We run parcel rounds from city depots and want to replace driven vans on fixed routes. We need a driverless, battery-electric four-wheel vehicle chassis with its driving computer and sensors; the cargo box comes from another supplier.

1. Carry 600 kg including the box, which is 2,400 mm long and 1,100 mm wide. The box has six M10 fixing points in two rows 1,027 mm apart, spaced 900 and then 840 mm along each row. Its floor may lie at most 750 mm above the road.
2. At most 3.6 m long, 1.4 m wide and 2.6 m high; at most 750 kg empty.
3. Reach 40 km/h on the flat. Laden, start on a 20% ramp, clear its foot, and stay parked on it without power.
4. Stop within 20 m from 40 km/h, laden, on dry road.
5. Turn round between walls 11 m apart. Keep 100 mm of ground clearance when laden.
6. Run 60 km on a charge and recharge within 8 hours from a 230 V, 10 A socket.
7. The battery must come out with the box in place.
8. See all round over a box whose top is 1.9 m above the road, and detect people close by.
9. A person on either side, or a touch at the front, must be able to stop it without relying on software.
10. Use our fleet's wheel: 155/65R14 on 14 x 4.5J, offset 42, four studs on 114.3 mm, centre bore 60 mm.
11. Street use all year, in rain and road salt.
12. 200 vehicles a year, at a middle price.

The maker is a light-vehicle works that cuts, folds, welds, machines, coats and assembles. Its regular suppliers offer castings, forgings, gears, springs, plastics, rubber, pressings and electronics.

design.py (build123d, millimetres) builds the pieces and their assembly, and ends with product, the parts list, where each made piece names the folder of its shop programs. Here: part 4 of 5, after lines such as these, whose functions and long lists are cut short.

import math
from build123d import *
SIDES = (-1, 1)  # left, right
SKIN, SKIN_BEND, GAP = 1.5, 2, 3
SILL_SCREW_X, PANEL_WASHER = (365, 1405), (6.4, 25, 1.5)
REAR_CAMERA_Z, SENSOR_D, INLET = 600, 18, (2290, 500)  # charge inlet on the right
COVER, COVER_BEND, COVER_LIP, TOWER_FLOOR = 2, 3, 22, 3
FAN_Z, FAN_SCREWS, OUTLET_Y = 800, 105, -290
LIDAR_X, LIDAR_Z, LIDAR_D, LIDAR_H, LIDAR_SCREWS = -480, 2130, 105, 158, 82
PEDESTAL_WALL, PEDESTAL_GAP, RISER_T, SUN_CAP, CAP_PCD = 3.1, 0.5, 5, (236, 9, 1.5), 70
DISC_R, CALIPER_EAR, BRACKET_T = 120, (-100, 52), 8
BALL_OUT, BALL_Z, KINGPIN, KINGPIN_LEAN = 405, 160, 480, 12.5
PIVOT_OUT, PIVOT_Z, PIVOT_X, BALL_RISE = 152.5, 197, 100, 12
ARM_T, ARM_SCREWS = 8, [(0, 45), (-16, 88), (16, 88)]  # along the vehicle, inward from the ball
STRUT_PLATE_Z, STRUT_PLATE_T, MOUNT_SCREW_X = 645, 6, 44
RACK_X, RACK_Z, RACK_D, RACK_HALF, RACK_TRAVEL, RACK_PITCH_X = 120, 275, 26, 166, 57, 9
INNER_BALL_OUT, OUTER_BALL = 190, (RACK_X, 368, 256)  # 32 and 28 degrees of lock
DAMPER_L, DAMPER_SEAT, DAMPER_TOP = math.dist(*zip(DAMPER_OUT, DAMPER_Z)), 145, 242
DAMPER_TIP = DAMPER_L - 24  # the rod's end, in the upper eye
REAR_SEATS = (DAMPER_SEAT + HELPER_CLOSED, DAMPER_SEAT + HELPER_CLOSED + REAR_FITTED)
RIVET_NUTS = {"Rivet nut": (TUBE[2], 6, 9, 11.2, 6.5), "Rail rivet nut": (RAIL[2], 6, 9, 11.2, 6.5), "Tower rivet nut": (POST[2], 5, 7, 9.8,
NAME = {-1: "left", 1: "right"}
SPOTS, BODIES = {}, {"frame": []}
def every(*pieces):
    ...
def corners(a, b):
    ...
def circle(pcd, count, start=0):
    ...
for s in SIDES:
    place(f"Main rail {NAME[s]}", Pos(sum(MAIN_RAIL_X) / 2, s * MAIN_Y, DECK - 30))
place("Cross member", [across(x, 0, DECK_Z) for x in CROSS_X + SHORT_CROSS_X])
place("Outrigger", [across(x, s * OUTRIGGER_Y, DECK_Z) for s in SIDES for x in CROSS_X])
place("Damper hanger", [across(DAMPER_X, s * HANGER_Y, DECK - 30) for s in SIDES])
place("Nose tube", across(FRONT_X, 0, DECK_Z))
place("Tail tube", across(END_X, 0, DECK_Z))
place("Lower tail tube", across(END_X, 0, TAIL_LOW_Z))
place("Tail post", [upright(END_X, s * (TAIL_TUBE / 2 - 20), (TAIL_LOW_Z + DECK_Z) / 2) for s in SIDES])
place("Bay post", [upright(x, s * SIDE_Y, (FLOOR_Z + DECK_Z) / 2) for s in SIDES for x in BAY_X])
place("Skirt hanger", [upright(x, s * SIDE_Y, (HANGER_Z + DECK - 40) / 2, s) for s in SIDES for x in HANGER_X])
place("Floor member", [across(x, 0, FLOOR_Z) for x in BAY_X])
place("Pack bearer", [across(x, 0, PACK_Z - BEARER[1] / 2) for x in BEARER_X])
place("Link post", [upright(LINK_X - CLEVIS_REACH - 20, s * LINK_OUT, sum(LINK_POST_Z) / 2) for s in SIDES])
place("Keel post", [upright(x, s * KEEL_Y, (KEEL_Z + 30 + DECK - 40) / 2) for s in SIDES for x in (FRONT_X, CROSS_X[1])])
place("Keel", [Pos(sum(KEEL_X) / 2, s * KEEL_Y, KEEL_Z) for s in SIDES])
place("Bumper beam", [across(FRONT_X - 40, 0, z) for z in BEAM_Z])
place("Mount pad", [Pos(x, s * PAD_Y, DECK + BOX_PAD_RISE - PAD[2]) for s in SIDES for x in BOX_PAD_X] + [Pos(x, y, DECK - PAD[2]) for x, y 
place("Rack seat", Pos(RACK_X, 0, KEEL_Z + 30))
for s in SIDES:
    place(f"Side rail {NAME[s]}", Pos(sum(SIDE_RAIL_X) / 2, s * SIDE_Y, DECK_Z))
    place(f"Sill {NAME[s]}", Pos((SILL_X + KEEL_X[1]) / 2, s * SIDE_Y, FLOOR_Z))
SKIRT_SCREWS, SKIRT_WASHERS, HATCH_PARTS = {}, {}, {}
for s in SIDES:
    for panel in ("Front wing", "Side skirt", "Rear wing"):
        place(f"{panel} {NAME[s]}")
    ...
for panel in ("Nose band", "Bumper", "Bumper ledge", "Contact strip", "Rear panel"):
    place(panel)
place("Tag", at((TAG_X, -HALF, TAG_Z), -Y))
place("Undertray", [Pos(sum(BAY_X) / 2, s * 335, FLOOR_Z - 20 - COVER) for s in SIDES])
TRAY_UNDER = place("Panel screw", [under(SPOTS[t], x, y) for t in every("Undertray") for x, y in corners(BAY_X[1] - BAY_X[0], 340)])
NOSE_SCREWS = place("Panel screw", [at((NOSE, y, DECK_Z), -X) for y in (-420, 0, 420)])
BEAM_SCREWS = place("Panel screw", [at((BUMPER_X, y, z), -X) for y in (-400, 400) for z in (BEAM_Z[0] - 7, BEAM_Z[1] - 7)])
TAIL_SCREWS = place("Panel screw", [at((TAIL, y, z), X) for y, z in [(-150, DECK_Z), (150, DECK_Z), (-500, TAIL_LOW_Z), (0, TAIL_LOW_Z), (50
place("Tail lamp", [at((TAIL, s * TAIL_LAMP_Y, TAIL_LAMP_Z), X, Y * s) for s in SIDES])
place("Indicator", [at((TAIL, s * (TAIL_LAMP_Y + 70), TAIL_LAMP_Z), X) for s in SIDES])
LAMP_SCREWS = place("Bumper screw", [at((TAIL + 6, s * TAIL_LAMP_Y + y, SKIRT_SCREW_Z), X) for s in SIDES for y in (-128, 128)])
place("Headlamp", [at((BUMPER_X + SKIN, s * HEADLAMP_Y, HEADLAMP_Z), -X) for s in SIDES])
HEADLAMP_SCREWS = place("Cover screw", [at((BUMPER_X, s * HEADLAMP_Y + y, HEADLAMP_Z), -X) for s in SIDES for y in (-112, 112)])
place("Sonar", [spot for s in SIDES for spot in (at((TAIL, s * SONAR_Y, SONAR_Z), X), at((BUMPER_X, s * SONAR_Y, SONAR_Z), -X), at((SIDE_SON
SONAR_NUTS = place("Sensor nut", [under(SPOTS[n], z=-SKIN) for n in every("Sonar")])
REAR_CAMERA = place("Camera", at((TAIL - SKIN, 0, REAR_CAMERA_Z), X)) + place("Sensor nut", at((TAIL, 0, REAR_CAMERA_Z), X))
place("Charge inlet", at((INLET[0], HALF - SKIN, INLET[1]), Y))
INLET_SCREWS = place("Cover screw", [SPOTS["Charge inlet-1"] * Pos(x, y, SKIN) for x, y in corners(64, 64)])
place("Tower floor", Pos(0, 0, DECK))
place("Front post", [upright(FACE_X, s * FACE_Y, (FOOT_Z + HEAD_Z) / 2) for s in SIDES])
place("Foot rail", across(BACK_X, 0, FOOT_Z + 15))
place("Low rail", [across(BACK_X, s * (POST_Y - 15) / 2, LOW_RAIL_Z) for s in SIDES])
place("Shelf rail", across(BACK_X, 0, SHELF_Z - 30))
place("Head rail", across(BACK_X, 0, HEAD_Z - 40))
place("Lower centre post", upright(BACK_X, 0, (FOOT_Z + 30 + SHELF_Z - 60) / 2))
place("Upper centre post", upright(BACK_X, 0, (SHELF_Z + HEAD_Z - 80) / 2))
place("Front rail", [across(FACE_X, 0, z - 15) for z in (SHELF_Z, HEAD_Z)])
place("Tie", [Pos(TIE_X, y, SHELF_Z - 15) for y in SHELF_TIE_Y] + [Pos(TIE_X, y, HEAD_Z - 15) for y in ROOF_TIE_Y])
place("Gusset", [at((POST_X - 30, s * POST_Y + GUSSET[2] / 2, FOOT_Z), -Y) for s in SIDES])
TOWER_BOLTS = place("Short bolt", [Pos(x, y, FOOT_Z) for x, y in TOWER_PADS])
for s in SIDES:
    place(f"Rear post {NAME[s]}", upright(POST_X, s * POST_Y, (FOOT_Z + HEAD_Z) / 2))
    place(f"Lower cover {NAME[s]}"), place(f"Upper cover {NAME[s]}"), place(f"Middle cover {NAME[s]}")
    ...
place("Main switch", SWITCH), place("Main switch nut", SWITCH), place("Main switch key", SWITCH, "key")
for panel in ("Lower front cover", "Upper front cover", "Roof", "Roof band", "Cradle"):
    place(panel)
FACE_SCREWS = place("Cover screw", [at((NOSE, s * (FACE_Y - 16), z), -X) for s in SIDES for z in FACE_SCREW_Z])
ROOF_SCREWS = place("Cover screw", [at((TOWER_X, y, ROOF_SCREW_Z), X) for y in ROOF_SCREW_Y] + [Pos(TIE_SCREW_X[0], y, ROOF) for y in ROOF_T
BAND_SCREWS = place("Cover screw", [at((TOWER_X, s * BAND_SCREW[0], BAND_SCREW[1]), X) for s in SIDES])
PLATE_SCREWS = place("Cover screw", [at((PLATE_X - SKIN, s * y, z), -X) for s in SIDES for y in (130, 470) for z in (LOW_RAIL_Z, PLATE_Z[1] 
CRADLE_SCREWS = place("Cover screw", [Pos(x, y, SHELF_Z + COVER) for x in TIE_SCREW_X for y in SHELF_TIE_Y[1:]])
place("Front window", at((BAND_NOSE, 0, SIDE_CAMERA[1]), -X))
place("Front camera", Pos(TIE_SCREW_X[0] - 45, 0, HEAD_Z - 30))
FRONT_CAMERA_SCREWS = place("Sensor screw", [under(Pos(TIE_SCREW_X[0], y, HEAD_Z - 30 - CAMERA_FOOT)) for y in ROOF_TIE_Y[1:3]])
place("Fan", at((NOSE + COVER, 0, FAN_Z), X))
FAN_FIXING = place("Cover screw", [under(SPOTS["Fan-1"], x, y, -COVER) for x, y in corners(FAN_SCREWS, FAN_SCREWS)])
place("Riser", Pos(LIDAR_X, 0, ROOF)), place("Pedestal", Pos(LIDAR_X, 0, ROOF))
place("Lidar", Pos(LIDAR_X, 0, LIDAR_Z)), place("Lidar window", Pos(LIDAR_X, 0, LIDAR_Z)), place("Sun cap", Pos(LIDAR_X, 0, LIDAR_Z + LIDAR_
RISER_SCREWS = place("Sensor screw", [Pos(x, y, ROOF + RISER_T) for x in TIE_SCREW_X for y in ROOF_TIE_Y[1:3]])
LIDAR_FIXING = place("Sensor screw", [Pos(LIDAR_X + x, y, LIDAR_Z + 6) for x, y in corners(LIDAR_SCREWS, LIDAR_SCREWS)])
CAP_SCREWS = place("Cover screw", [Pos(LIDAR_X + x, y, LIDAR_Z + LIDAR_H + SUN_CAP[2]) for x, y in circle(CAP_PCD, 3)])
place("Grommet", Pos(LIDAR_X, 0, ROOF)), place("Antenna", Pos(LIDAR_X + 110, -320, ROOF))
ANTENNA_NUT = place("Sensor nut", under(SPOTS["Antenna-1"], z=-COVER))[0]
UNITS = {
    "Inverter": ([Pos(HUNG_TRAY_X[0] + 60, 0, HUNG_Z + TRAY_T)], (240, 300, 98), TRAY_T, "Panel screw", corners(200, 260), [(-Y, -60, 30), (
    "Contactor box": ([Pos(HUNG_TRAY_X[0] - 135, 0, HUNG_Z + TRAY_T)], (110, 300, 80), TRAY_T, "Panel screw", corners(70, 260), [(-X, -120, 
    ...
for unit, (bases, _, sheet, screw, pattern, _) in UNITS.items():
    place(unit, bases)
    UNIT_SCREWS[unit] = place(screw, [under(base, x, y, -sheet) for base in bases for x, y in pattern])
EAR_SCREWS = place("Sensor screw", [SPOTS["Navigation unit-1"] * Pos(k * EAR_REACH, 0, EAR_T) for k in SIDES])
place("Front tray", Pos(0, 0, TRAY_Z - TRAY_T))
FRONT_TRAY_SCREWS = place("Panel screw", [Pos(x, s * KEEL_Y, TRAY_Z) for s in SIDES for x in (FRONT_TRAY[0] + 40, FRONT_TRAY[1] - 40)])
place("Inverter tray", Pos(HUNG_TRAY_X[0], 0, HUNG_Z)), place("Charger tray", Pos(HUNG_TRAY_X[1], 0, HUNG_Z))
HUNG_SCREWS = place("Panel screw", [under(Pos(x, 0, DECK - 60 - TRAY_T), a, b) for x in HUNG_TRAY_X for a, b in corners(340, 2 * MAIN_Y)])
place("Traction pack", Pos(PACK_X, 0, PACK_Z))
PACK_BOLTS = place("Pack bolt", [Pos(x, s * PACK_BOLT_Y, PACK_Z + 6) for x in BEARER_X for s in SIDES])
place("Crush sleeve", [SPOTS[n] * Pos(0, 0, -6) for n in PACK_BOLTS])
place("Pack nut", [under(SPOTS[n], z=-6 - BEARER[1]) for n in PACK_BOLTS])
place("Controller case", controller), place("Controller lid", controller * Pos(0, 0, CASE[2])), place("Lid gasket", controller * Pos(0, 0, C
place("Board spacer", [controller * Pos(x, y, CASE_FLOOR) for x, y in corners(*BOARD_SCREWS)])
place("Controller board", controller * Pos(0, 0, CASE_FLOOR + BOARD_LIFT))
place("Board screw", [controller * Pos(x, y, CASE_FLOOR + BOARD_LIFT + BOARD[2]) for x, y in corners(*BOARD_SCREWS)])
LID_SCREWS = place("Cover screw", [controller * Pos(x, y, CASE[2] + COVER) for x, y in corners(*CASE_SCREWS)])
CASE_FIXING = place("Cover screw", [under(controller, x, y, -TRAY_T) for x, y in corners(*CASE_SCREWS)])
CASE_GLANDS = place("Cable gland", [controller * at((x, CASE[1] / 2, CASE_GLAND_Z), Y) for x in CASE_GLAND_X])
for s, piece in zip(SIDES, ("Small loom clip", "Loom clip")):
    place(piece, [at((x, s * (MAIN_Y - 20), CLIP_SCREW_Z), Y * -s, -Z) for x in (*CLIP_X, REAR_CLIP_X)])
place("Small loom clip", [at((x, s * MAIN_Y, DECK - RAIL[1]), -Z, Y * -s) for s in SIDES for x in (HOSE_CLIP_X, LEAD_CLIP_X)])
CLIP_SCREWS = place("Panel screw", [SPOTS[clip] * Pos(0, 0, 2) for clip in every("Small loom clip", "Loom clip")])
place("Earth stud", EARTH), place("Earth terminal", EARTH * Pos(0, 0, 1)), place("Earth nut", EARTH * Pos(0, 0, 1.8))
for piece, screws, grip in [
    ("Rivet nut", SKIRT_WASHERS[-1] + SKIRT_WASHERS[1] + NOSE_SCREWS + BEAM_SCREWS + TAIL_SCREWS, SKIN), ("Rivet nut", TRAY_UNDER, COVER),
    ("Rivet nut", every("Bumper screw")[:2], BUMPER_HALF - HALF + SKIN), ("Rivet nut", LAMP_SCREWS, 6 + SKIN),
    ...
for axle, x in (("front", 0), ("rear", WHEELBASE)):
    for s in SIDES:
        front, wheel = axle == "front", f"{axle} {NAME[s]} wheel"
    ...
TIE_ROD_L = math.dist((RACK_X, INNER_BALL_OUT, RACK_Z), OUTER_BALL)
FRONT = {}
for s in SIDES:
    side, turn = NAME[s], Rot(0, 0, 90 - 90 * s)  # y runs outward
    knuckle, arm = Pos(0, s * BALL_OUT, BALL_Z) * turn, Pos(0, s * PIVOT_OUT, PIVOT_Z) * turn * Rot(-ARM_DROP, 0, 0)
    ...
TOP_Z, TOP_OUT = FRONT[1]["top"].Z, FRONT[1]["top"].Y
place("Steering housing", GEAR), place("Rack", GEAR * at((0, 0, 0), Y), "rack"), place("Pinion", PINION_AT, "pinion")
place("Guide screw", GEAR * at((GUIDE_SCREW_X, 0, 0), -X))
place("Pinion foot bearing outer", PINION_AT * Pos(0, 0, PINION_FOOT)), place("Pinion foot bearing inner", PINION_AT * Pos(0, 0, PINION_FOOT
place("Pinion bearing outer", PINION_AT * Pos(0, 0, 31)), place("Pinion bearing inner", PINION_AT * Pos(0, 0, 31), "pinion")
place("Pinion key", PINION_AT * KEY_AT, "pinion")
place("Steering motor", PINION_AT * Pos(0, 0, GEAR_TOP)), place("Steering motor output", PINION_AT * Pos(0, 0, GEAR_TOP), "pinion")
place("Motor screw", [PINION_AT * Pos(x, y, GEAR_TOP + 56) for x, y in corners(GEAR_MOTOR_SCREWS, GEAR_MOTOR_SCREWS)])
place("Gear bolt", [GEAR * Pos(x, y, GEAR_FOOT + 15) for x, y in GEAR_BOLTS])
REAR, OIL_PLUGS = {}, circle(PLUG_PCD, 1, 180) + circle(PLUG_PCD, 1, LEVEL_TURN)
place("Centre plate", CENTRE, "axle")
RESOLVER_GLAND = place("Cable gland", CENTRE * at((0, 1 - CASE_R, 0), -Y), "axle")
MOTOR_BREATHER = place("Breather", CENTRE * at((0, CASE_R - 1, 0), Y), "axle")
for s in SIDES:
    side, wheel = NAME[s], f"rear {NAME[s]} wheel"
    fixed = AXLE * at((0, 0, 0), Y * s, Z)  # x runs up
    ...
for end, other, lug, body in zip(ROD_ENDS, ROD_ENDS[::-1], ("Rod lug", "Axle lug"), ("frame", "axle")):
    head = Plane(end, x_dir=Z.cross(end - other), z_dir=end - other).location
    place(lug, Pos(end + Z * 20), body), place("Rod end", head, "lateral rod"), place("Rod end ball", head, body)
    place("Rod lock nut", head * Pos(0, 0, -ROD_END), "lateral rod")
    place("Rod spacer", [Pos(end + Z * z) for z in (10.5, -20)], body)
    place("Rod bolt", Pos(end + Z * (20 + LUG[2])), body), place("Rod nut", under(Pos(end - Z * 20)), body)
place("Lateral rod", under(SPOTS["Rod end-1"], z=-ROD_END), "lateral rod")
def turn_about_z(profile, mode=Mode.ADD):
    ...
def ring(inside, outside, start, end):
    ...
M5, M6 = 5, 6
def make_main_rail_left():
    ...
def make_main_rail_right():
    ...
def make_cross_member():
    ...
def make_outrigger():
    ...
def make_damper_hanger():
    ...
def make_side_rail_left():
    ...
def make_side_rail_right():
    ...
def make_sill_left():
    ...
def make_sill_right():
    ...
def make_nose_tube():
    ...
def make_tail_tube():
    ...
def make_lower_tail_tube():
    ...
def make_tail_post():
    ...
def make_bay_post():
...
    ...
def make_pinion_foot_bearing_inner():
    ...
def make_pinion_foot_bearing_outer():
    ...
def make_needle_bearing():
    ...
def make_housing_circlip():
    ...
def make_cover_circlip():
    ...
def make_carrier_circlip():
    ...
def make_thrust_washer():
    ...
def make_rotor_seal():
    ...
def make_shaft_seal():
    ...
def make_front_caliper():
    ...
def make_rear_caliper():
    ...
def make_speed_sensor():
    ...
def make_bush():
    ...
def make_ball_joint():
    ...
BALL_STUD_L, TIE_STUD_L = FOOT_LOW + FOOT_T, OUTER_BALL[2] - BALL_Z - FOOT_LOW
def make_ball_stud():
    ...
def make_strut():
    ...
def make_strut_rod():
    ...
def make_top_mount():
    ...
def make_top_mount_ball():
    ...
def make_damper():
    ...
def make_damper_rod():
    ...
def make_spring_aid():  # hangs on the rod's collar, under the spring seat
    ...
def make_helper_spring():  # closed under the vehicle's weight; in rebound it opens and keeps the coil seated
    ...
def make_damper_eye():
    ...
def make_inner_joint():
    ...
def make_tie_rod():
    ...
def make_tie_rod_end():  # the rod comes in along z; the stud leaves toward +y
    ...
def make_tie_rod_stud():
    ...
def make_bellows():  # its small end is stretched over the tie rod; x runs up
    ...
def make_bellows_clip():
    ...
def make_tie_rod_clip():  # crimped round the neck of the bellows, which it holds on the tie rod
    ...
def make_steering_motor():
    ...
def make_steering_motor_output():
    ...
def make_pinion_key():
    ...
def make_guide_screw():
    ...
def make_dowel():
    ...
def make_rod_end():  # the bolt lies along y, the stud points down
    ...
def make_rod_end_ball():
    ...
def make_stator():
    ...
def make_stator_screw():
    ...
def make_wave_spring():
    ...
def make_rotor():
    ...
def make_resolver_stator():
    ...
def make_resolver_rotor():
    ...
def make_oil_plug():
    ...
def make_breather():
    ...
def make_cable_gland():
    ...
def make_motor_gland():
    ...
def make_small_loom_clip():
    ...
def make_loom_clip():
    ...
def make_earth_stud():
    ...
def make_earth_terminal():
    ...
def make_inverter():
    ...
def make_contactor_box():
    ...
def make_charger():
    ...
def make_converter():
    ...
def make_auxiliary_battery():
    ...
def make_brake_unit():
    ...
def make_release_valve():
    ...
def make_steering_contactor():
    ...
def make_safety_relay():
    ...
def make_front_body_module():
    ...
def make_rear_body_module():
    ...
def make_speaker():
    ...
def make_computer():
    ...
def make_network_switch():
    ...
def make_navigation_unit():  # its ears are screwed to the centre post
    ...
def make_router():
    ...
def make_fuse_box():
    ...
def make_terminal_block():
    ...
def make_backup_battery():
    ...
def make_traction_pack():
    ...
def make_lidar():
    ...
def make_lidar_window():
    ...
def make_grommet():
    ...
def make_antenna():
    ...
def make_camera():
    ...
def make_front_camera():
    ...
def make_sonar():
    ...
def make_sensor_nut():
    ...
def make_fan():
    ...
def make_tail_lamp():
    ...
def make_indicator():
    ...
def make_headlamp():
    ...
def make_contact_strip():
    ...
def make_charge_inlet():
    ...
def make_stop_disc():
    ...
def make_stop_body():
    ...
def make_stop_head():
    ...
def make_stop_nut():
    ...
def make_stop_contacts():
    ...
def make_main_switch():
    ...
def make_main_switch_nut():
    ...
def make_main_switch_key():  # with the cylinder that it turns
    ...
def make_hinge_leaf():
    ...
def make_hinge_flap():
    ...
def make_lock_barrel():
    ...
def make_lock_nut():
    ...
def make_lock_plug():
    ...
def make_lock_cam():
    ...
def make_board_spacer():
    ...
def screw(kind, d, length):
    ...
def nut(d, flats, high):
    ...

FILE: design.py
SCREWS = {"Panel screw": ("button", 6, 16), "Bumper screw": ("button", 6, 25), "Cover screw": ("button", 5, 12), "Sensor screw": ("cap", 5, 20), "Board screw": ("cap", 3, 12), "Short bolt": ("hexagon", 10, 20),
          "Axle bolt": ("cap", 10, 40), "Pack bolt": ("hexagon", 10, 120), "Pivot bolt": ("hexagon", 12, 80), "Rod bolt": ("hexagon", 16, 70), "Gear bolt": ("cap", 8, 25), "Mount screw": ("cap", 8, 16),
          "Knuckle screw": ("cap", 10, 45), "Pinch screw": ("cap", 10, 60), "Foot screw": ("cap", 10, 35), "Motor screw": ("cap", 6, 70), "Tie screw": ("cap", 8, 160), "Ring screw": ("cap", 8, 80)}
NUTS = {"Pack nut": ("ISO7040 M10", 10, 16, 11.2), "Rod lock nut": ("ISO4035 M16", 16, 24, 8), "Tie rod nut": ("ISO4035 M14", 14, 21, 7), "Earth nut": ("ISO7040 M6", 6, 10, 7)}
LOCK_NUTS = {"Pivot nut": (12, 18, 14.9), "Stud nut": (14, 21, 17), "Rod nut": (16, 24, 19.1)}  # full height, ISO 7040: thread, flats, height


def rivet_nut(wall, d, hole, length, threaded):
    r, collar, neck = hole / 2, 0.675 * hole, 0.6 * d
    with BuildPart() as part:
        turn_about_z([(neck, 0), (neck, threaded - length), (d / 2, threaded - length), (d / 2, -length), (r, -length), (r, -wall - 1.5), (collar, -wall - 1.5), (collar, -wall), (r, -wall), (r, -1), (r + 1, 0)])
    return part.part


def make_rivet_nut():
    return rivet_nut(*RIVET_NUTS["Rivet nut"])


def make_rail_rivet_nut():
    return rivet_nut(*RIVET_NUTS["Rail rivet nut"])


def make_tower_rivet_nut():
    return rivet_nut(*RIVET_NUTS["Tower rivet nut"])


def make_panel_washer():
    return ring(*PANEL_WASHER[:2], 0, PANEL_WASHER[2])


def make_panel_screw():
    return screw(*SCREWS["Panel screw"])


def make_bumper_screw():
    return screw(*SCREWS["Bumper screw"])


def make_cover_screw():
    return screw(*SCREWS["Cover screw"])


def make_short_bolt():
    return screw(*SCREWS["Short bolt"])


def make_sensor_screw():
    return screw(*SCREWS["Sensor screw"])


def make_pack_bolt():
    return screw(*SCREWS["Pack bolt"])


def make_pack_nut():
    return nut(*NUTS["Pack nut"][1:])


def make_board_screw():
    return screw(*SCREWS["Board screw"])


def make_earth_nut():
    return nut(*NUTS["Earth nut"][1:])


def make_knuckle_screw():
    return screw(*SCREWS["Knuckle screw"])


def make_axle_bolt():
    return screw(*SCREWS["Axle bolt"])


def make_pivot_bolt():
    return screw(*SCREWS["Pivot bolt"])


def make_pivot_nut():
    return nut(*LOCK_NUTS["Pivot nut"])


def make_stud_nut():
    return nut(*LOCK_NUTS["Stud nut"])


def make_foot_screw():
    return screw(*SCREWS["Foot screw"])


def make_pinch_screw():
    return screw(*SCREWS["Pinch screw"])


def make_mount_screw():
    return screw(*SCREWS["Mount screw"])


def make_tie_rod_nut():
    return nut(*NUTS["Tie rod nut"][1:])


def make_motor_screw():
    return screw(*SCREWS["Motor screw"])


def make_gear_bolt():
    return screw(*SCREWS["Gear bolt"])


def make_tie_screw():
    return screw(*SCREWS["Tie screw"])

def make_ring_screw():
    return screw(*SCREWS["Ring screw"])


def make_rod_lock_nut():
    return nut(*NUTS["Rod lock nut"][1:])


def make_rod_bolt():
    return screw(*SCREWS["Rod bolt"])


def make_rod_nut():
    return nut(*LOCK_NUTS["Rod nut"])


def copies(piece, shape):
    return [SPOTS[name] * shape for name in every(piece)]


if __name__ == "__main__":
    assembly = Compound(children=[
        *copies("Main rail left", make_main_rail_left()),  # Main rail left
        *copies("Main rail right", make_main_rail_right()),  # Main rail right
        *copies("Cross member", make_cross_member()),  # Cross member
        *copies("Outrigger", make_outrigger()),  # Outrigger
        *copies("Damper hanger", make_damper_hanger()),  # Damper hanger
        *copies("Nose tube", make_nose_tube()),  # Nose tube
        *copies("Tail tube", make_tail_tube()),  # Tail tube
        *copies("Lower tail tube", make_lower_tail_tube()),  # Lower tail tube
        *copies("Tail post", make_tail_post()),  # Tail post
        *copies("Bay post", make_bay_post()),  # Bay post
        *copies("Skirt hanger", make_skirt_hanger()),  # Skirt hanger
        *copies("Floor member", make_floor_member()),  # Floor member
        *copies("Pack bearer", make_pack_bearer()),  # Pack bearer
        *copies("Link post", make_link_post()),  # Link post
        *copies("Keel post", make_keel_post()),  # Keel post
        *copies("Keel", make_keel()),  # Keel
        *copies("Bumper beam", make_bumper_beam()),  # Bumper beam
        *copies("Mount pad", make_mount_pad()),  # Mount pad
        *copies("Rack seat", make_rack_seat()),  # Rack seat
        *copies("Side rail left", make_side_rail_left()),  # Side rail left
        *copies("Sill left", make_sill_left()),  # Sill left
        *copies("Side rail right", make_side_rail_right()),  # Side rail right
        *copies("Sill right", make_sill_right()),  # Sill right
        *copies("Front wing left", make_front_wing_left()),  # Front wing left
        *copies("Side skirt left", make_side_skirt_left()),  # Side skirt left
        *copies("Rear wing left", make_rear_wing_left()),  # Rear wing left
        *copies("Panel washer", make_panel_washer()),  # Panel washer
        *copies("Panel screw", make_panel_screw()),  # Panel screw
        *copies("Bumper spacer", make_bumper_spacer()),  # Bumper spacer
        *copies("Bumper screw", make_bumper_screw()),  # Bumper screw
        *copies("Hatch", make_hatch()),  # Hatch
        *copies("Hinge leaf", make_hinge_leaf()),  # Hinge leaf
        *copies("Hinge flap", make_hinge_flap()),  # Hinge flap
        *copies("Lock barrel", make_lock_barrel()),  # Lock barrel
        *copies("Lock nut", make_lock_nut()),  # Lock nut
        *copies("Lock plug", make_lock_plug()),  # Lock plug
        *copies("Lock cam", make_lock_cam()),  # Lock cam
        *copies("Hatch strike", make_hatch_strike()),  # Hatch strike
        *copies("Front wing right", make_front_wing_right()),  # Front wing right
        *copies("Side skirt right", make_side_skirt_right()),  # Side skirt right
        *copies("Rear wing right", make_rear_wing_right()),  # Rear wing right
        *copies("Nose band", make_nose_band()),  # Nose band
        *copies("Bumper", make_bumper()),  # Bumper
        *copies("Bumper ledge", make_bumper_ledge()),  # Bumper ledge
        *copies("Contact strip", make_contact_strip()),  # Contact strip
        *copies("Rear panel", make_rear_panel()),  # Rear panel
        *copies("Tag", make_tag()),  # Tag
        *copies("Undertray", make_undertray()),  # Undertray
        *copies("Tail lamp", make_tail_lamp()),  # Tail lamp
        *copies("Indicator", make_indicator()),  # Indicator
        *copies("Headlamp", make_headlamp()),  # Headlamp
        *copies("Cover screw", make_cover_screw()),  # Cover screw
        *copies("Sonar", make_sonar()),  # Sonar
        *copies("Sensor nut", make_sensor_nut()),  # Sensor nut
        *copies("Camera", make_camera()),  # Camera
        *copies("Charge inlet", make_charge_inlet()),  # Charge inlet
        *copies("Tower floor", make_tower_floor()),  # Tower floor
        *copies("Front post", make_front_post()),  # Front post
        *copies("Foot rail", make_foot_rail()),  # Foot rail
        *copies("Low rail", make_low_rail()),  # Low rail
        *copies("Shelf rail", make_shelf_rail()),  # Shelf rail
        *copies("Head rail", make_head_rail()),  # Head rail
        *copies("Lower centre post", make_lower_centre_post()),  # Lower centre post
        *copies("Upper centre post", make_upper_centre_post()),  # Upper centre post
        *copies("Front rail", make_front_rail()),  # Front rail
        *copies("Tie", make_tie()),  # Tie
        *copies("Gusset", make_gusset()),  # Gusset
        *copies("Short bolt", make_short_bolt()),  # Short bolt
        *copies("Rear post left", make_rear_post_left()),  # Rear post left
        *copies("Lower cover left", make_lower_cover_left()),  # Lower cover left
        *copies("Upper cover left", make_upper_cover_left()),  # Upper cover left
        *copies("Middle cover left", make_middle_cover_left()),  # Middle cover left
        *copies("Side window", make_side_window()),  # Side window
        *copies("Stop disc", make_stop_disc()),  # Stop disc
        *copies("Stop body", make_stop_body()),  # Stop body
        *copies("Stop nut", make_stop_nut()),  # Stop nut
        *copies("Stop contacts", make_stop_contacts()),  # Stop contacts
        *copies("Stop head", make_stop_head()),  # Stop head
        *copies("Rear post right", make_rear_post_right()),  # Rear post right
        *copies("Lower cover right", make_lower_cover_right()),  # Lower cover right
        *copies("Upper cover right", make_upper_cover_right()),  # Upper cover right
        *copies("Middle cover right", make_middle_cover_right()),  # Middle cover right
        *copies("Main switch", make_main_switch()),  # Main switch
        *copies("Main switch nut", make_main_switch_nut()),  # Main switch nut
        *copies("Main switch key", make_main_switch_key()),  # Main switch key
        *copies("Lower front cover", make_lower_front_cover()),  # Lower front cover
        *copies("Upper front cover", make_upper_front_cover()),  # Upper front cover
        *copies("Roof", make_roof()),  # Roof
        *copies("Roof band", make_roof_band()),  # Roof band
        *copies("Cradle", make_cradle()),  # Cradle
        *copies("Front window", make_front_window()),  # Front window
        *copies("Front camera", make_front_camera()),  # Front camera
        *copies("Sensor screw", make_sensor_screw()),  # Sensor screw
        *copies("Fan", make_fan()),  # Fan
        *copies("Riser", make_riser()),  # Riser
        *copies("Pedestal", make_pedestal()),  # Pedestal
        *copies("Lidar", make_lidar()),  # Lidar
        *copies("Lidar window", make_lidar_window()),  # Lidar window
        *copies("Sun cap", make_sun_cap()),  # Sun cap
        *copies("Grommet", make_grommet()),  # Grommet
        *copies("Antenna", make_antenna()),  # Antenna
        *copies("Inverter", make_inverter()),  # Inverter
        *copies("Contactor box", make_contactor_box()),  # Contactor box
        *copies("Charger", make_charger()),  # Charger
        *copies("Converter", make_converter()),  # Converter
        *copies("Auxiliary battery", make_auxiliary_battery()),  # Auxiliary battery
        *copies("Brake unit", make_brake_unit()),  # Brake unit
        *copies("Release valve", make_release_valve()),  # Release valve
        *copies("Steering contactor", make_steering_contactor()),  # Steering contactor
        *copies("Front body module", make_front_body_module()),  # Front body module
        *copies("Rear body module", make_rear_body_module()),  # Rear body module
        *copies("Speaker", make_speaker()),  # Speaker
        *copies("Computer", make_computer()),  # Computer
        *copies("Network switch", make_network_switch()),  # Network switch
        *copies("Navigation unit", make_navigation_unit()),  # Navigation unit
        *copies("Router", make_router()),  # Router
        *copies("Fuse box", make_fuse_box()),  # Fuse box
        *copies("Terminal block", make_terminal_block()),  # Terminal block
        *copies("Safety relay", make_safety_relay()),  # Safety relay
        *copies("Backup battery", make_backup_battery()),  # Backup battery
        *copies("Front tray", make_front_tray()),  # Front tray
        *copies("Inverter tray", make_inverter_tray()),  # Inverter tray
        *copies("Charger tray", make_charger_tray()),  # Charger tray
        *copies("Traction pack", make_traction_pack()),  # Traction pack
        *copies("Pack bolt", make_pack_bolt()),  # Pack bolt
        *copies("Crush sleeve", make_crush_sleeve()),  # Crush sleeve
        *copies("Pack nut", make_pack_nut()),  # Pack nut
        *copies("Controller case", make_controller_case()),  # Controller case
        *copies("Controller lid", make_controller_lid()),  # Controller lid
        *copies("Lid gasket", make_lid_gasket()),  # Lid gasket
        *copies("Board spacer", make_board_spacer()),  # Board spacer
        *copies("Controller board", make_controller_board()),  # Controller board
        *copies("Board screw", make_board_screw()),  # Board screw
        *copies("Cable gland", make_cable_gland()),  # Cable gland
        *copies("Small loom clip", make_small_loom_clip()),  # Small loom clip
        *copies("Loom clip", make_loom_clip()),  # Loom clip
        *copies("Earth stud", make_earth_stud()),  # Earth stud
        *copies("Earth terminal", make_earth_terminal()),  # Earth terminal
        *copies("Earth nut", make_earth_nut()),  # Earth nut
        *copies("Rivet nut", make_rivet_nut()),  # Rivet nut
        *copies("Rail rivet nut", make_rail_rivet_nut()),  # Rail rivet nut
        *copies("Tower rivet nut", make_tower_rivet_nut()),  # Tower rivet nut
        *copies("Bearing housing", make_bearing_housing()),  # Bearing housing
        *copies("Wheel bearing outer", make_wheel_bearing_outer()),  # Wheel bearing outer
        *copies("Housing circlip", make_housing_circlip()),  # Housing circlip
        *copies("Caliper bracket", make_caliper_bracket()),  # Caliper bracket
        *copies("Front caliper", make_front_caliper()),  # Front caliper
        *copies("Speed sensor", make_speed_sensor()),  # Speed sensor
        *copies("Knuckle screw", make_knuckle_screw()),  # Knuckle screw
        *copies("Wheel bearing inner", make_wheel_bearing_inner()),  # Wheel bearing inner
        *copies("Hub", make_hub()),  # Hub
        *copies("Brake disc", make_brake_disc()),  # Brake disc
        *copies("Hub nut", make_hub_nut()),  # Hub nut
        *copies("Rim", make_rim()),  # Rim
        *copies("Tyre", make_tyre()),  # Tyre
        *copies("Centre cap", make_centre_cap()),  # Centre cap
        *copies("Stub bolt", make_stub_bolt()),  # Stub bolt
        *copies("Wheel stud", make_wheel_stud()),  # Wheel stud
        *copies("Wheel nut", make_wheel_nut()),  # Wheel nut
        *copies("Rear caliper", make_rear_caliper()),  # Rear caliper
        *copies("Axle bolt", make_axle_bolt()),  # Axle bolt
        *copies("Half shaft", make_half_shaft()),  # Half shaft
        *copies("Clevis", make_clevis()),  # Clevis
        *copies("Pivot sleeve", make_pivot_sleeve()),  # Pivot sleeve
        *copies("Pivot bolt", make_pivot_bolt()),  # Pivot bolt
        *copies("Pivot nut", make_pivot_nut()),  # Pivot nut
        *copies("Eye", make_eye()),  # Eye
        *copies("Bush", make_bush()),  # Bush
        *copies("Lower arm", make_lower_arm()),  # Lower arm
        *copies("Ball joint", make_ball_joint()),  # Ball joint
        *copies("Knuckle", make_knuckle()),  # Knuckle
        *copies("Ball stud", make_ball_stud()),  # Ball stud
        *copies("Strut", make_strut()),  # Strut
        *copies("Steering arm", make_steering_arm()),  # Steering arm
        *copies("Taper seat", make_taper_seat()),  # Taper seat
        *copies("Stud nut", make_stud_nut()),  # Stud nut
        *copies("Foot screw", make_foot_screw()),  # Foot screw
        *copies("Dowel", make_dowel()),  # Dowel
        *copies("Pinch screw", make_pinch_screw()),  # Pinch screw
        *copies("Strut rod", make_strut_rod()),  # Strut rod
        *copies("Top mount ball", make_top_mount_ball()),  # Top mount ball
        *copies("Spring seat", make_spring_seat()),  # Spring seat
        *copies("Spring aid", make_spring_aid()),  # Spring aid
        *copies("Front spring", make_front_spring()),  # Front spring
        *copies("Top mount", make_top_mount()),  # Top mount
        *copies("Strut plate", make_strut_plate()),  # Strut plate
        *copies("Mount screw", make_mount_screw()),  # Mount screw
        *copies("Rack guide", make_rack_guide()),  # Rack guide
        *copies("Bellows", make_bellows()),  # Bellows
        *copies("Bellows clip", make_bellows_clip()),  # Bellows clip
        *copies("Tie rod clip", make_tie_rod_clip()),  # Tie rod clip
        *copies("Inner joint", make_inner_joint()),  # Inner joint
        *copies("Tie rod", make_tie_rod()),  # Tie rod
        *copies("Tie rod nut", make_tie_rod_nut()),  # Tie rod nut
        *copies("Tie rod end", make_tie_rod_end()),  # Tie rod end
        *copies("Tie rod stud", make_tie_rod_stud()),  # Tie rod stud
        *copies("Steering housing", make_steering_housing()),  # Steering housing
        *copies("Rack", make_rack()),  # Rack
        *copies("Pinion", make_pinion()),  # Pinion
        *copies("Guide screw", make_guide_screw()),  # Guide screw
        *copies("Pinion foot bearing outer", make_pinion_foot_bearing_outer()),  # Pinion foot bearing outer
        *copies("Pinion foot bearing inner", make_pinion_foot_bearing_inner()),  # Pinion foot bearing inner
        *copies("Pinion bearing outer", make_pinion_bearing_outer()),  # Pinion bearing outer
        *copies("Pinion bearing inner", make_pinion_bearing_inner()),  # Pinion bearing inner
        *copies("Pinion key", make_pinion_key()),  # Pinion key
        *copies("Steering motor", make_steering_motor()),  # Steering motor
        *copies("Steering motor output", make_steering_motor_output()),  # Steering motor output
        *copies("Motor screw", make_motor_screw()),  # Motor screw
        *copies("Gear bolt", make_gear_bolt()),  # Gear bolt
        *copies("Centre plate", make_centre_plate()),  # Centre plate
        *copies("Breather", make_breather()),  # Breather
        *copies("Barrel", make_barrel()),  # Barrel
        *copies("Stator", make_stator()),  # Stator
        *copies("Resolver stator", make_resolver_stator()),  # Resolver stator
        *copies("End shield", make_end_shield()),  # End shield
        *copies("Ring gear", make_ring_gear()),  # Ring gear
        *copies("Gear cover", make_gear_cover()),  # Gear cover
        *copies("Cover circlip", make_cover_circlip()),  # Cover circlip
        *copies("Rotor seal", make_rotor_seal()),  # Rotor seal
        *copies("Shaft seal", make_shaft_seal()),  # Shaft seal
        *copies("Wave spring", make_wave_spring()),  # Wave spring
        *copies("Rotor shaft", make_rotor_shaft()),  # Rotor shaft
        *copies("Rotor", make_rotor()),  # Rotor
        *copies("Resolver rotor", make_resolver_rotor()),  # Resolver rotor
        *copies("Tail bearing outer", make_tail_bearing_outer()),  # Tail bearing outer
        *copies("Tail bearing inner", make_tail_bearing_inner()),  # Tail bearing inner
        *copies("Drive bearing outer", make_drive_bearing_outer()),  # Drive bearing outer
        *copies("Drive bearing inner", make_drive_bearing_inner()),  # Drive bearing inner
        *copies("Carrier bearing outer", make_carrier_bearing_outer()),  # Carrier bearing outer
        *copies("Carrier bearing inner", make_carrier_bearing_inner()),  # Carrier bearing inner
        *copies("Motor gland", make_motor_gland()),  # Motor gland
        *copies("Stator screw", make_stator_screw()),  # Stator screw
        *copies("Tie screw", make_tie_screw()),  # Tie screw
        *copies("Ring screw", make_ring_screw()),  # Ring screw
        *copies("Oil plug", make_oil_plug()),  # Oil plug
        *copies("Cover flange", make_cover_flange()),  # Cover flange
        *copies("Axle flange", make_axle_flange()),  # Axle flange
        *copies("Axle tube", make_axle_tube()),  # Axle tube
        *copies("Carrier", make_carrier()),  # Carrier
        *copies("Carrier circlip", make_carrier_circlip()),  # Carrier circlip
        *copies("Planet pin", make_planet_pin()),  # Planet pin
        *copies("Thrust washer", make_thrust_washer()),  # Thrust washer
        *copies("Planet", make_planet()),  # Planet
        *copies("Needle bearing", make_needle_bearing()),  # Needle bearing
        *copies("Lug cheek", make_lug_cheek()),  # Lug cheek
        *copies("Trailing arm", make_trailing_arm()),  # Trailing arm
        *copies("Damper fork", make_damper_fork()),  # Damper fork
        *copies("Damper", make_damper()),  # Damper
        *copies("Helper spring", make_helper_spring()),  # Helper spring
        *copies("Damper rod", make_damper_rod()),  # Damper rod
        *copies("Damper eye", make_damper_eye()),  # Damper eye
        *copies("Rear spring", make_rear_spring()),  # Rear spring
        *copies("Axle cheek", make_axle_cheek()),  # Axle cheek
        *copies("Rod lug", make_rod_lug()),  # Rod lug
        *copies("Rod end", make_rod_end()),  # Rod end
        *copies("Rod end ball", make_rod_end_ball()),  # Rod end ball
        *copies("Rod lock nut", make_rod_lock_nut()),  # Rod lock nut
        *copies("Rod spacer", make_rod_spacer()),  # Rod spacer
        *copies("Rod bolt", make_rod_bolt()),  # Rod bolt
        *copies("Rod nut", make_rod_nut()),  # Rod nut
        *copies("Axle lug", make_axle_lug()),  # Axle lug
        *copies("Lateral rod", make_lateral_rod()),  # Lateral rod
    ])

    # ======== Pieces
    PIECES, BOXES = {}, {name: kid.bounding_box(optimal=False) for name, kid in zip([n for piece in dict.fromkeys(n.rpartition("-")[0] for n in SPOTS) for n in every(piece)], assembly.children)}

    def made(material, finish, *names):
        for name in names:
            PIECES[name] = {"folder": name.lower().replace(" ", "_"), "material": material, "finish": finish}

    def bought(name, what, finish, material=None, grams=None, *threads):
        PIECES[name] = {key: value for key, value in dict(bought=what, finish=finish, material=material, grams=grams, threads=list(threads)).items() if value}

    def thread(male, d, pitch, start, end, spot=Location()):
        return {"male": male, "d": d, "pitch": pitch, "from": list((spot * Pos(0, 0, start)).position), "to": list((spot * Pos(0, 0, end)).position)}

    def tapped(d, pitch, start, end, points):
        return [thread(False, d, pitch, start, end, Pos(x, y, 0)) for x, y in points]

    def both(*names):
        return [f"{name} {side}" for name in names for side in NAME.values()]

    BLACK, GLOSS, WHITE = "#121212 paint", "#0a0a0b paint", "#e4e5ea paint"
    FRAME_TUBES = ["Cross member", "Outrigger", "Damper hanger", "Nose tube", "Tail tube", "Lower tail tube", "Tail post", "Bay post", "Skirt hanger", "Floor member", "Pack bearer", "Link post", "Keel post", "Keel", "Bumper beam", *both("Main rail", "Side rail", "Sill")]
    FRAME_PLATES = ["Mount pad", "Rack seat", "Strut plate"]
    TOWER_FRAME = ["Tower floor", "Front post", "Foot rail", "Low rail", "Shelf rail", "Head rail", "Lower centre post", "Upper centre post", "Front rail", "Tie", *both("Rear post")]
    made("mild steel S235", BLACK, *FRAME_PLATES, *TOWER_FRAME, "Clevis", "Damper fork", "Hatch strike", "Crush sleeve", "Riser", "Eye", "Axle tube", "Lateral rod")
    made("mild steel S235", "#9a9a98 paint", "Gusset")
    made("structural steel S355", BLACK, *FRAME_TUBES, "Rod lug", "Lower arm", "Steering arm", "Taper seat", "Trailing arm", "Axle flange", "Cover flange", "Axle cheek", "Lug cheek", "Axle lug")
    made("structural steel S355", "zinc steel", "Caliper bracket")
    made("steel DC01", GLOSS, *both("Front wing", "Side skirt", "Rear wing"), "Nose band", "Bumper", "Bumper ledge", "Rear panel")
    made("steel DC01", BLACK, *both("Middle cover"), "Front tray", "Inverter tray", "Charger tray")
    made("aluminium 5052-H32", WHITE, *both("Lower cover", "Upper cover"), "Sun cap")
    made("aluminium 5052-H32", "#454b54 paint", "Lower front cover", "Upper front cover")
    for name in both("Lower cover", "Upper cover"):
        PIECES[name]["inside"] = "#303236 paint"
    made("aluminium 5052-H32", GLOSS, "Hatch", "Roof", "Roof band", "Undertray")
    made("aluminium 5052-H32", "aluminium", "Cradle", "Controller lid")
    made("aluminium 6061-T6", "aluminium", "Knuckle", "Steering housing", "Controller case", "Centre plate", "Barrel", "End shield", "Gear cover", "Spring seat", "Bumper spacer")
    made("ABS", "#7f8794 paint", "Pedestal")
    made("acrylic", "#2b4fd8 plastic", "Tag")
    made("acrylic", "#2a2a24 plastic", "Side window", "Front window")
    made("steel C45", "blackened steel", "Bearing housing")
    made("alloy steel 42CrMo4", "blackened steel", "Hub")
    made("steel C45", "zinc steel", "Pivot sleeve", "Rod spacer")
    made("cast iron", "cast iron", "Brake disc")
    made("alloy steel 42CrMo4", "steel", "Stub bolt", "Half shaft", "Carrier", "Ring gear", "Rack")
    made("case-hardening steel 16MnCr5", "ground steel", "Rotor shaft", "Planet", "Planet pin", "Pinion")
    made("foam", "black rubber", "Lid gasket")
    made("phosphor bronze", "bronze", "Rack guide")
    made("spring steel", BLACK, "Front spring", "Rear spring")
    made("FR4", "green plastic", "Controller board")
    PIECES["Stub bolt"]["threads"] = PIECES["Half shaft"]["threads"] = [thread(True, 20, 1.5, 72, 90)]

    for name, (kind, d, length) in SCREWS.items():
        bought(name, f"{dict(button='ISO7380', cap='ISO4762', hexagon='ISO4017')[kind]} M{d}x{length}", "blackened steel" if name in ("Panel screw", "Bumper screw") else "zinc steel")
    for name, (what, *_) in NUTS.items():
        bought(name, what, "zinc steel")
    for name, (d, _, high) in LOCK_NUTS.items():
        bought(name, f"full-height lock nut ISO 7040 M{d}, class 10", "zinc steel", "steel", {12: 19, 14: 28, 16: 40}[d], thread(False, d, 1.75 if d == 12 else 2, 0, high))
    bought("Pivot bolt", "hexagon bolt with plain shank ISO 4014 M12 x 80, class 10.9", "zinc steel", "steel", 85, thread(True, 12, 1.75, -50, -80))
    bought("Panel washer", "large or penny washer M6, 25 x 1.5", "blackened steel", "steel", 5.4), bought("Stator screw", "ISO4026 M8x16", "blackened steel")
    for name, (wall, d, _, length, threaded) in RIVET_NUTS.items():
        bought(name, f"blind rivet nut M{d}, countersunk head, set in {wall} mm", "zinc steel", "steel", 3.4 if d == M6 else 1.6, thread(False, d, 1 if d == M6 else 0.8, threaded - length, -length))
        PIECES[name]["set"] = True
    bought("Dowel", "hardened dowel pin 8 m6 x 24, steel, ISO 8734", "ground steel", "hardened steel, 60 HRC", 9.5)
    for name, (what, (d, outside, width), grams) in BEARINGS.items():
        for half, share in (("inner", 0.3), ("outer", 0.7)):
            bought(f"{name} {half}", f"{what}, {d} x {outside} x {width}", "ground steel", "bearing steel 100Cr6", round(grams * share))
    WHEEL = "alloy wheel 14 x 4.5J, 4 x 114.3, with tubeless tyre 155/65R14 and centre cap"
    bought("Rim", WHEEL, "aluminium", "aluminium A356", 5600)
    bought("Tyre", WHEEL, "black rubber", "rubber NR", 6100)
    bought("Centre cap", WHEEL, "dark grey plastic", "ABS", 25)
    bought("Wheel stud", "knurled wheel stud M12 x 1.5 x 40, class 10.9", "blackened steel", "steel", 46, thread(True, 12, 1.5, 14, 40))
    bought("Wheel nut", "closed wheel nut M12 x 1.5", "chrome", "steel", 28, thread(False, 12, 1.5, 0, 14.5))
    bought("Hub nut", "all-metal self-locking flange hub nut M20 x 1.5", "zinc steel", "steel", 65, thread(False, 20, 1.5, 70, 86))
    for name, what, grams in [("Housing circlip", "bore circlip DIN 472 74 x 2.5", 23), ("Cover circlip", "bore circlip DIN 472 75 x 2.5", 23), ("Carrier circlip", "shaft circlip DIN 471 45 x 1.75", 7.5)]:
        bought(name, what, "blackened steel", "spring steel", grams)
        PIECES[name]["flexible"] = True
    bought("Thrust washer", "hardened thrust washer AS 2035, 20 x 35 x 1", "ground steel", "spring steel", 5)

    bought("Needle bearing", "caged needle roller bush 20 x 26 x 20", "ground steel", "bearing steel 100Cr6", 19)
    bought("Wave spring", "wave spring 54 x 61.6 that preloads a 6206 bearing, 300 N at 2 high", "steel", "spring steel", 6)
    bought("Breather", "breather with membrane M12 x 1.5, IP67", "brass", "brass", 22, thread(True, 12, 1.5, 0, -12))
    bought("Rotor seal", "rotary shaft seal 30 x 47 x 7, type A", "black rubber", "rubber FKM", 14)
    bought("Shaft seal", "rotary shaft seal 35 x 62 x 7, type A", "black rubber", "rubber NBR", 24)
    bought("Oil plug", "magnetic screw plug DIN908 M12x1.5 with sealing ring", "zinc steel", "steel", 13, thread(True, 12, 1.5, 0, -12))
    EARS = tapped(10, 1.5, 8, 24, [(CALIPER_EAR[0], k * CALIPER_EAR[1]) for k in SIDES])
    bought("Front caliper", "hydraulic floating brake caliper with pads, 48 mm piston, 800 N m", "dark grey paint", "ductile iron", 2500, *EARS)
    bought("Rear caliper", "hydraulic brake caliper with pads and a spring-applied, hydraulically released second piston, 500 N m", "dark grey paint", "ductile iron", 3200, *EARS)
    bought("Speed sensor", "Hall gear-tooth wheel speed sensor M8, 12 V", "black plastic", "stainless steel 304", 20, thread(True, 8, 1.25, 0, -22))
    bought("Bush", "greased polyurethane suspension bush 20 x 37.6 x 50, for an eye of 36", "black rubber", "TPU", 45)
    JOINT = "bolt-on suspension ball joint, ball 28, cone 18 1:8, stud M14"
    bought("Ball joint", JOINT, "blackened steel", "steel", 470, *tapped(10, 1.5, ARM_T / 2 - BALL_RISE, ARM_T / 2 - BALL_RISE + 11, [(x, -d) for x, d in ARM_SCREWS]))
    bought("Ball stud", JOINT, "steel", "steel", 180, thread(True, 14, 2, BALL_STUD_L - 1.6, BALL_STUD_L + 21))
    STRUT, DAMPER, MOUNT = "strut damper 45 mm, stroke 90, with spring seat", "coil-over damper 45 mm, stroke 100, with spring seat and eye", "spherical strut top mount, bore 12"
    bought("Strut", STRUT, BLACK, "steel", 1500)
    bought("Strut rod", STRUT, "chrome", "steel", 650, thread(True, 12, 1.75, KINGPIN + 9, KINGPIN + 28))
    bought("Damper", DAMPER, BLACK, "steel", 1600)
    bought("Damper rod", DAMPER, "chrome", "steel", 500, thread(True, 12, 1.75, REAR_SEATS[1] + 3, DAMPER_TIP))
    bought("Damper eye", "damper eye M12 for a bush of 36", BLACK, "steel", 200, thread(False, 12, 1.75, REAR_SEATS[1] + 5, DAMPER_L - 20))
    bought("Spring aid", "progressive microcellular polyurethane spring aid 26 x 48 x 66, 4000 N at 29 mm", "#c8a850 rubber", "foam", 50)
    bought("Helper spring", "flat-wire helper spring, bore 66, 2 N/mm, 100 free, 10 closed", BLACK, "spring steel", 180)
    bought("Top mount", MOUNT, "zinc steel", "steel", 430, *tapped(8, 1.25, STRUT_PLATE_Z - TOP_Z - 9, STRUT_PLATE_Z - TOP_Z, [(k * MOUNT_SCREW_X, 0) for k in SIDES]))
    bought("Top mount ball", MOUNT, "chrome", "bearing steel 100Cr6", 90)
    INNER, OUTER = "axial ball joint M14 with tie rod", "tie rod end ball joint M14, cone 18 1:8, stud M14"
    bought("Inner joint", INNER, "steel", "steel", 130, thread(True, 14, 2, RACK_HALF - INNER_BALL_OUT, RACK_HALF - INNER_BALL_OUT - 15))
    bought("Tie rod", INNER, "blackened steel", "steel", 190, thread(True, 14, 2, 95, TIE_ROD_L - 32))
    bought("Tie rod end", OUTER, "blackened steel", "steel", 190, thread(False, 14, 2, -60, -28))
    bought("Tie rod stud", OUTER, "steel", "steel", 150, thread(True, 14, 2, TIE_STUD_L - 1.6, TIE_STUD_L + 21))
    bought("Bellows", "steering rack bellows 40 / 14 x 176, 15 folds", "black rubber", "rubber CR", 60)
    bought("Bellows clip", "stepless ear clip 43 x 7", "stainless steel", "stainless steel 304", 8)
    bought("Tie rod clip", "stepless ear clip 16 x 7", "stainless steel", "stainless steel 304", 3)
    STEERING = "brushless worm gear motor 12 V 600 W, 20:1, 70 N m, with controller and absolute angle sensor"
    bought("Steering motor", STEERING, "dark grey paint", "aluminium", 4200)
    bought("Steering motor output", STEERING, "steel", "steel", 290)
    bought("Pinion key", "parallel key DIN6885 A 6 x 6 x 28", "steel", "steel C45", 8)
    bought("Guide screw", "hexagon screw with dog point DIN 561 M10 x 20", "blackened steel", "steel", 21, thread(True, 10, 1.5, 0, -15.5))
    ROD_END_NAME = "rod end M16, male, right-hand, bore 16, 23.2 kN"
    bought("Rod end", ROD_END_NAME, "zinc steel", "zinc steel", 132, thread(True, 16, 2, -66, -26))
    bought("Rod end ball", ROD_END_NAME, "chrome", "bearing steel", 53)
    MOTOR, RESOLVER = "frameless permanent-magnet motor 170 x 80, 72 V 3.5 kW, 18 N m, 52 N m peak, with PT1000 in the winding", "frameless resolver 45 mm, bore 17"
    bought("Stator", MOTOR, "copper", "electrical steel", 8800)
    bought("Rotor", MOTOR, "steel", "electrical steel", 4200)
    bought("Resolver stator", RESOLVER, "copper", "electrical steel", 70)
    bought("Resolver rotor", RESOLVER, "steel", "electrical steel", 35)
    bought("Cable gland", "nylon cable gland M16 x 1.5 for a tapped wall, IP68", "black plastic", "PA6", 7, thread(True, 16, 1.5, 0, -8))
    bought("Motor gland", "shielded brass cable gland M20 x 1.5 for a tapped wall, cable 7 to 13, IP68", "nickel", "brass", 47, thread(True, 20, 1.5, 0, -8))
    bought("Small loom clip", "rubber-lined P-clip 12 mm, band 15 wide, M6", "black rubber", "zinc steel", 12)
    bought("Loom clip", "rubber-lined P-clip 28 mm with long legs, band 15 wide, M6", "black rubber", "zinc steel", 21)
    bought("Earth stud", "weld stud M6 x 12, ISO 13918 PT, steel 4.8, copper plated", "copper", "mild steel S235", 2.3, thread(True, M6, 1, 2, 12))
    bought("Earth terminal", "insulated ring terminal M6 for 2.5 mm2", "tin", "copper, tinned", 1.2)
    for name, what, finish, grams in [
        ("Inverter", "twin traction inverter 72 V, 2 x 150 A peak, CAN, IP67", "aluminium", 7500), ("Contactor box", "power distribution box 72 V 300 A with main fuse, branch fuses 32 A and 20 A, contactors, precharge and charge interlock", "black plastic", 3000),
        ("Charger", "isolated on-board charger 230 V to 72 V, 2 kW, with input fuse and CAN", "dark grey paint", 4200), ("Converter", "DC-DC converter 72 V to 13.8 V, 1 kW", "dark grey paint", 2300),
        ("Auxiliary battery", "LFP battery 12 V 50 Ah with protection, thermistor, fused outlets and remote switch input", "black plastic", 6500), ("Brake unit", "electro-hydraulic brake unit 12 V, two circuits, with reservoir, accumulator and wired stop input", "dark grey paint", 4500),
        ("Release valve", "3/2 brake release seat valve 12 V 8 W, open to the reservoir without current", "dark grey paint", 900), ("Steering contactor", "sealed contactor 12 V 100 A", "black plastic", 350),
        ("Safety relay", "two-channel safety relay 12 V for stop buttons and a contact edge, with direct and delayed contacts", "#e0a818 plastic", 350),
        ("Front body module", "CAN input and lamp module 12 V, 8 channels", "black plastic", 450), ("Rear body module", "CAN input and lamp module 12 V, 4 channels", "black plastic", 300),
        ("Speaker", "pedestrian warning speaker 12 V 20 W", "black plastic", 450), ("Computer", "driving computer 12 V 120 W, 275 TOPS", "dark grey paint", 5200),
        ("Network switch", "Ethernet switch 12 V 40 W, powers lidar and router", "dark grey paint", 1600), ("Navigation unit", "satellite and inertial navigation unit 12 V 8 W", "dark grey paint", 1400),
        ("Router", "5G router 12 V 10 W", "dark grey paint", 550), ("Fuse box", "fuse and relay box 12 V 40 A", "#b8c0bc plastic", 400),
        ("Terminal block", "plug-in distribution block 12 V and CAN, 15 ways, each with its own fuse", "#1f4f70 plastic", 500), ("Backup battery", "LFP backup battery 12 V 20 Ah with protection, thermistor, 20 A fuse and remote switch input", "#b5b3aa plastic", 2700),
    ]:
        size = (M6, 1) if UNITS[name][3] == "Panel screw" else (M5, 0.8)
        bought(name, what, finish, "PA6" if "plastic" in finish else "aluminium", grams, *tapped(*size, 0, 17, UNITS[name][4]))
    bought("Traction pack", "LFP traction battery pack 76.8 V 150 Ah with management on CAN, thermistors, fuse and service disconnect", BLACK, "steel", 105000)
    LIDAR = "360 degree lidar, 32 lines, 12 V 12 W, Ethernet"
    bought("Lidar", LIDAR, "#8a909a paint", "aluminium", 1150, *tapped(M5, 0.8, LIDAR_H, LIDAR_H - 13, circle(CAP_PCD, 3)))
    bought("Lidar window", LIDAR, "#15121a plastic", "PC", 150)
    bought("Grommet", "rubber grommet for a 25 mm hole, 25 x 19, 2 mm panel", "black rubber", "rubber", 3)
    PIECES["Grommet"]["flexible"] = True
    bought("Antenna", "satellite antenna, M18 stud", "black plastic", "ABS", 160, thread(True, SENSOR_D, 1, 0, -14))
    bought("Camera", "automotive camera 12 V, coaxial, M18 nose", "black plastic", "aluminium", 60, thread(True, SENSOR_D, 1, 0, 9))
    bought("Front camera", "triple front camera 12 V 6 W", "dark grey paint", "aluminium", 900)
    bought("Sonar", "ultrasonic sensor 12 V, M18", "black plastic", "PBT-GF30", 20, thread(True, SENSOR_D, 1, 0, -26))
    bought("Sensor nut", "panel nut M18 x 1", "black plastic", "PA6", 2, thread(False, SENSOR_D, 1, 0, 4))
    bought("Fan", "axial fan 120 x 120 x 25, 12 V 3 W, with filter and threaded inserts", "black plastic", "PBT-GF30", 160, *tapped(M5, 0.8, 0, 25, corners(FAN_SCREWS, FAN_SCREWS)))
    LAMP = "LED tail, stop and indicator lamp 12 V 5 W"
    bought("Tail lamp", LAMP, "#d8483c plastic", "PC", 170)
    bought("Indicator", LAMP, "#f07818 plastic", "PC", 30)
    bought("Headlamp", "LED headlamp 12 V 20 W", "white plastic", "PC", 520, *tapped(M5, 0.8, 0, -14, [(-112, 0), (112, 0)]))
    bought("Contact strip", "self-adhesive safety contact edge 30 x 30, 12 V", "black rubber", "rubber EPDM", 650)
    bought("Charge inlet", "charge inlet 230 V 16 A with flap and plug contact", "black plastic", "PA6 V0", 190, *tapped(M5, 0.8, 0, -12, corners(64, 64)))
    STOP = "mushroom emergency stop switch 22 mm, latching, two NC contacts"
    bought("Stop body", STOP, "black plastic", "PA6", 14, thread(True, 22, 1.5, -13, -0.5))
    bought("Stop head", STOP, "#8a1a12 plastic", "PA6", 14)
    bought("Stop nut", STOP, "grey plastic", "PA6", 4, thread(False, 22, 1.5, -COVER - 6, -COVER))
    bought("Stop contacts", STOP, "#c87820 plastic", "PA6", 28)
    bought("Stop disc", "emergency stop legend disc 60 mm", "#e0a818 plastic", "PC", 3)
    KEY_SWITCH = "key switch 19 mm, off-on, 12 V 2 A, IP65"
    bought("Main switch", KEY_SWITCH, "chrome", "zinc die-cast", 40, thread(True, 19, 1, 0, -16))
    bought("Main switch nut", KEY_SWITCH, "zinc steel", "zinc steel", 3, thread(False, 19, 1, -COVER, -COVER - 2.5))
    bought("Main switch key", KEY_SWITCH, "nickel", "brass", 22)
    HINGE, LOCK = "undrilled torque hinge 60 x 52 x 2, 1.2 N m", "quarter-turn cam lock for a hole of 19.2 x 16.2, cam 35, grip adjustable from 14 to 20"
    bought("Hinge leaf", HINGE, GLOSS, "mild steel S235", 32)
    bought("Hinge flap", HINGE, GLOSS, "mild steel S235", 26)
    bought("Lock barrel", LOCK, "chrome", "zinc die-cast", 20, thread(True, 19, 1, 0, -16))
    bought("Lock plug", LOCK, "zinc steel", "zinc die-cast", 14)
    bought("Lock cam", LOCK, "zinc steel", "zinc steel", 12)
    bought("Lock nut", LOCK, "zinc steel", "zinc steel", 3, thread(False, 19, 1, -SKIN, -SKIN - 3))
    bought("Board spacer", "spacer sleeve 3.2 x 6 x 5", "white plastic", "PA6", 0.2)

    # ======== Joins
    def of(s, piece):
        """The left or the right copy of a piece that has two."""
        return f"{piece}-{1 if s < 0 else 2}"

    def seams(first, second=None):
        """Fillet welds wherever two of these members meet face to face."""
        pairs = [(a, b) for k, a in enumerate(first) for b in (second or first[k + 1:])]
        laps = [sorted(min(p, q) - max(m, n) for p, q, m, n in zip(BOXES[a].max, BOXES[b].max, BOXES[a].min, BOXES[b].min)) for a, b in pairs]
        return [[a, b, "weld"] for (a, b), lap in zip(pairs, laps) if abs(lap[0]) < 0.1 and lap[1] > 2.5 and lap[2] > 20]

    JOINS = seams(every(*FRAME_TUBES)) + seams(every(*FRAME_PLATES, "Clevis") + ["Rod lug-1"], every(*FRAME_TUBES)) + seams(every(*TOWER_FRAME, "Gusset"))
    JOINS += [["Bumper ledge-1", "Bumper-1", "weld"], ["Roof-1", "Roof band-1", "weld"]] + [["Axle lug-1", name, "weld"] for name in every("Lug cheek")]
    JOINS += [[sleeve, f"Pack bearer-{k // 2 + 1}", "weld"] for k, sleeve in enumerate(every("Crush sleeve"))] + [["Grommet-1", "Roof-1", "snap"]]
    for name in every(*RIVET_NUTS):
        middle = (SPOTS[name] * Pos(0, 0, -2)).position
        JOINS += [[name, tube, "stake"] for tube in every(*FRAME_TUBES, *TOWER_FRAME) if all(a < v < b for a, v, b in zip(BOXES[tube].min, middle, BOXES[tube].max))]
    JOINS += [["Earth stud-1", "Skirt hanger-4", "weld"], ["Lid gasket-1", "Controller lid-1", "glue"]]
    JOINS += [["Tag-1", "Side skirt left-1", "glue"], ["Contact strip-1", "Bumper-1", "glue"], ["Front window-1", "Roof band-1", "glue"]]
    for s in SIDES:
        f, r, panel = FRONT[s], REAR[s], f"Side skirt {NAME[s]}-1"
        hinges = HATCH_PARTS[s] = (1, 2) if s < 0 else (3, 4)
        JOINS += [[of(s, "Hatch strike"), panel, "weld"], [of(s, "Side window"), "Roof band-1", "glue"]]
        JOINS += [join for k in hinges for join in ([f"Hinge leaf-{k}", panel, "weld"], [f"Hinge flap-{k}", of(s, "Hatch"), "glue"])]
        JOINS += [join for seat, stud in zip(f["Taper seat"], ("Ball stud", "Tie rod stud")) for join in ([seat, of(s, "Steering arm"), "weld"], [of(s, stud), seat, "press"])]  # its nut draws each cone tight
        for bar, parts in [(of(s, "Lower arm"), f)] + [(*link["bar"], link) for link in r["links"].values()]:
            JOINS += [join for eye, bush in zip(parts["Eye"], parts["Bush"]) for join in ([eye, bar, "weld"], [bush, eye, "press"])]
        JOINS += [[name, of(s, "Axle tube"), "weld"] for name in [of(s, "Axle flange"), of(s, "Cover flange"), *r["cheeks"]]] + [[of(s, "Damper fork"), name, "weld"] for name in r["cheeks"]]
        JOINS += [[name, of(s, seat), "press"] for name, seat in zip(r["Bush"] + r["Spring aid"] + f["Spring aid"], ("Damper", "Damper eye", "Damper rod", "Strut rod"))]
        JOINS += [[of(s, "Strut"), of(s, "Knuckle"), "clamp"], [of(s, "Rack guide"), "Steering housing-1", "press"], [of(s, "Bellows"), of(s, "Rack guide"), "press"], [of(s, "Bellows clip"), of(s, "Bellows"), "crimp"]]
        JOINS += [[of(s, a), of(s, b), "press"] for a, b in [("Rotor", "Rotor shaft"), ("Tail bearing inner", "Rotor shaft"), ("Drive bearing inner", "Rotor shaft"),
                  ("Rotor seal", "End shield"), ("Carrier bearing inner", "Carrier"), ("Carrier bearing outer", "Gear cover"), ("Shaft seal", "Gear cover")]]
        JOINS += [[of(s, "Cover circlip"), of(s, "Gear cover"), "snap"], [of(s, "Carrier circlip"), of(s, "Carrier"), "snap"], [of(s, "Resolver stator"), "Centre plate-1", "glue"], [of(s, "Resolver rotor"), of(s, "Rotor shaft"), "glue"]]
        JOINS += [[of(s, "Stator"), of(s, "Barrel"), "press"]] + [[dowel, of(s, "Knuckle"), "press"] for dowel in f["Dowel"]]
        JOINS += [[pin, of(s, "Carrier"), "press"] for pin in r["Planet pin"]] + [[a, b, "press"] for a, b in zip(r["Needle bearing"], r["Planet"])]
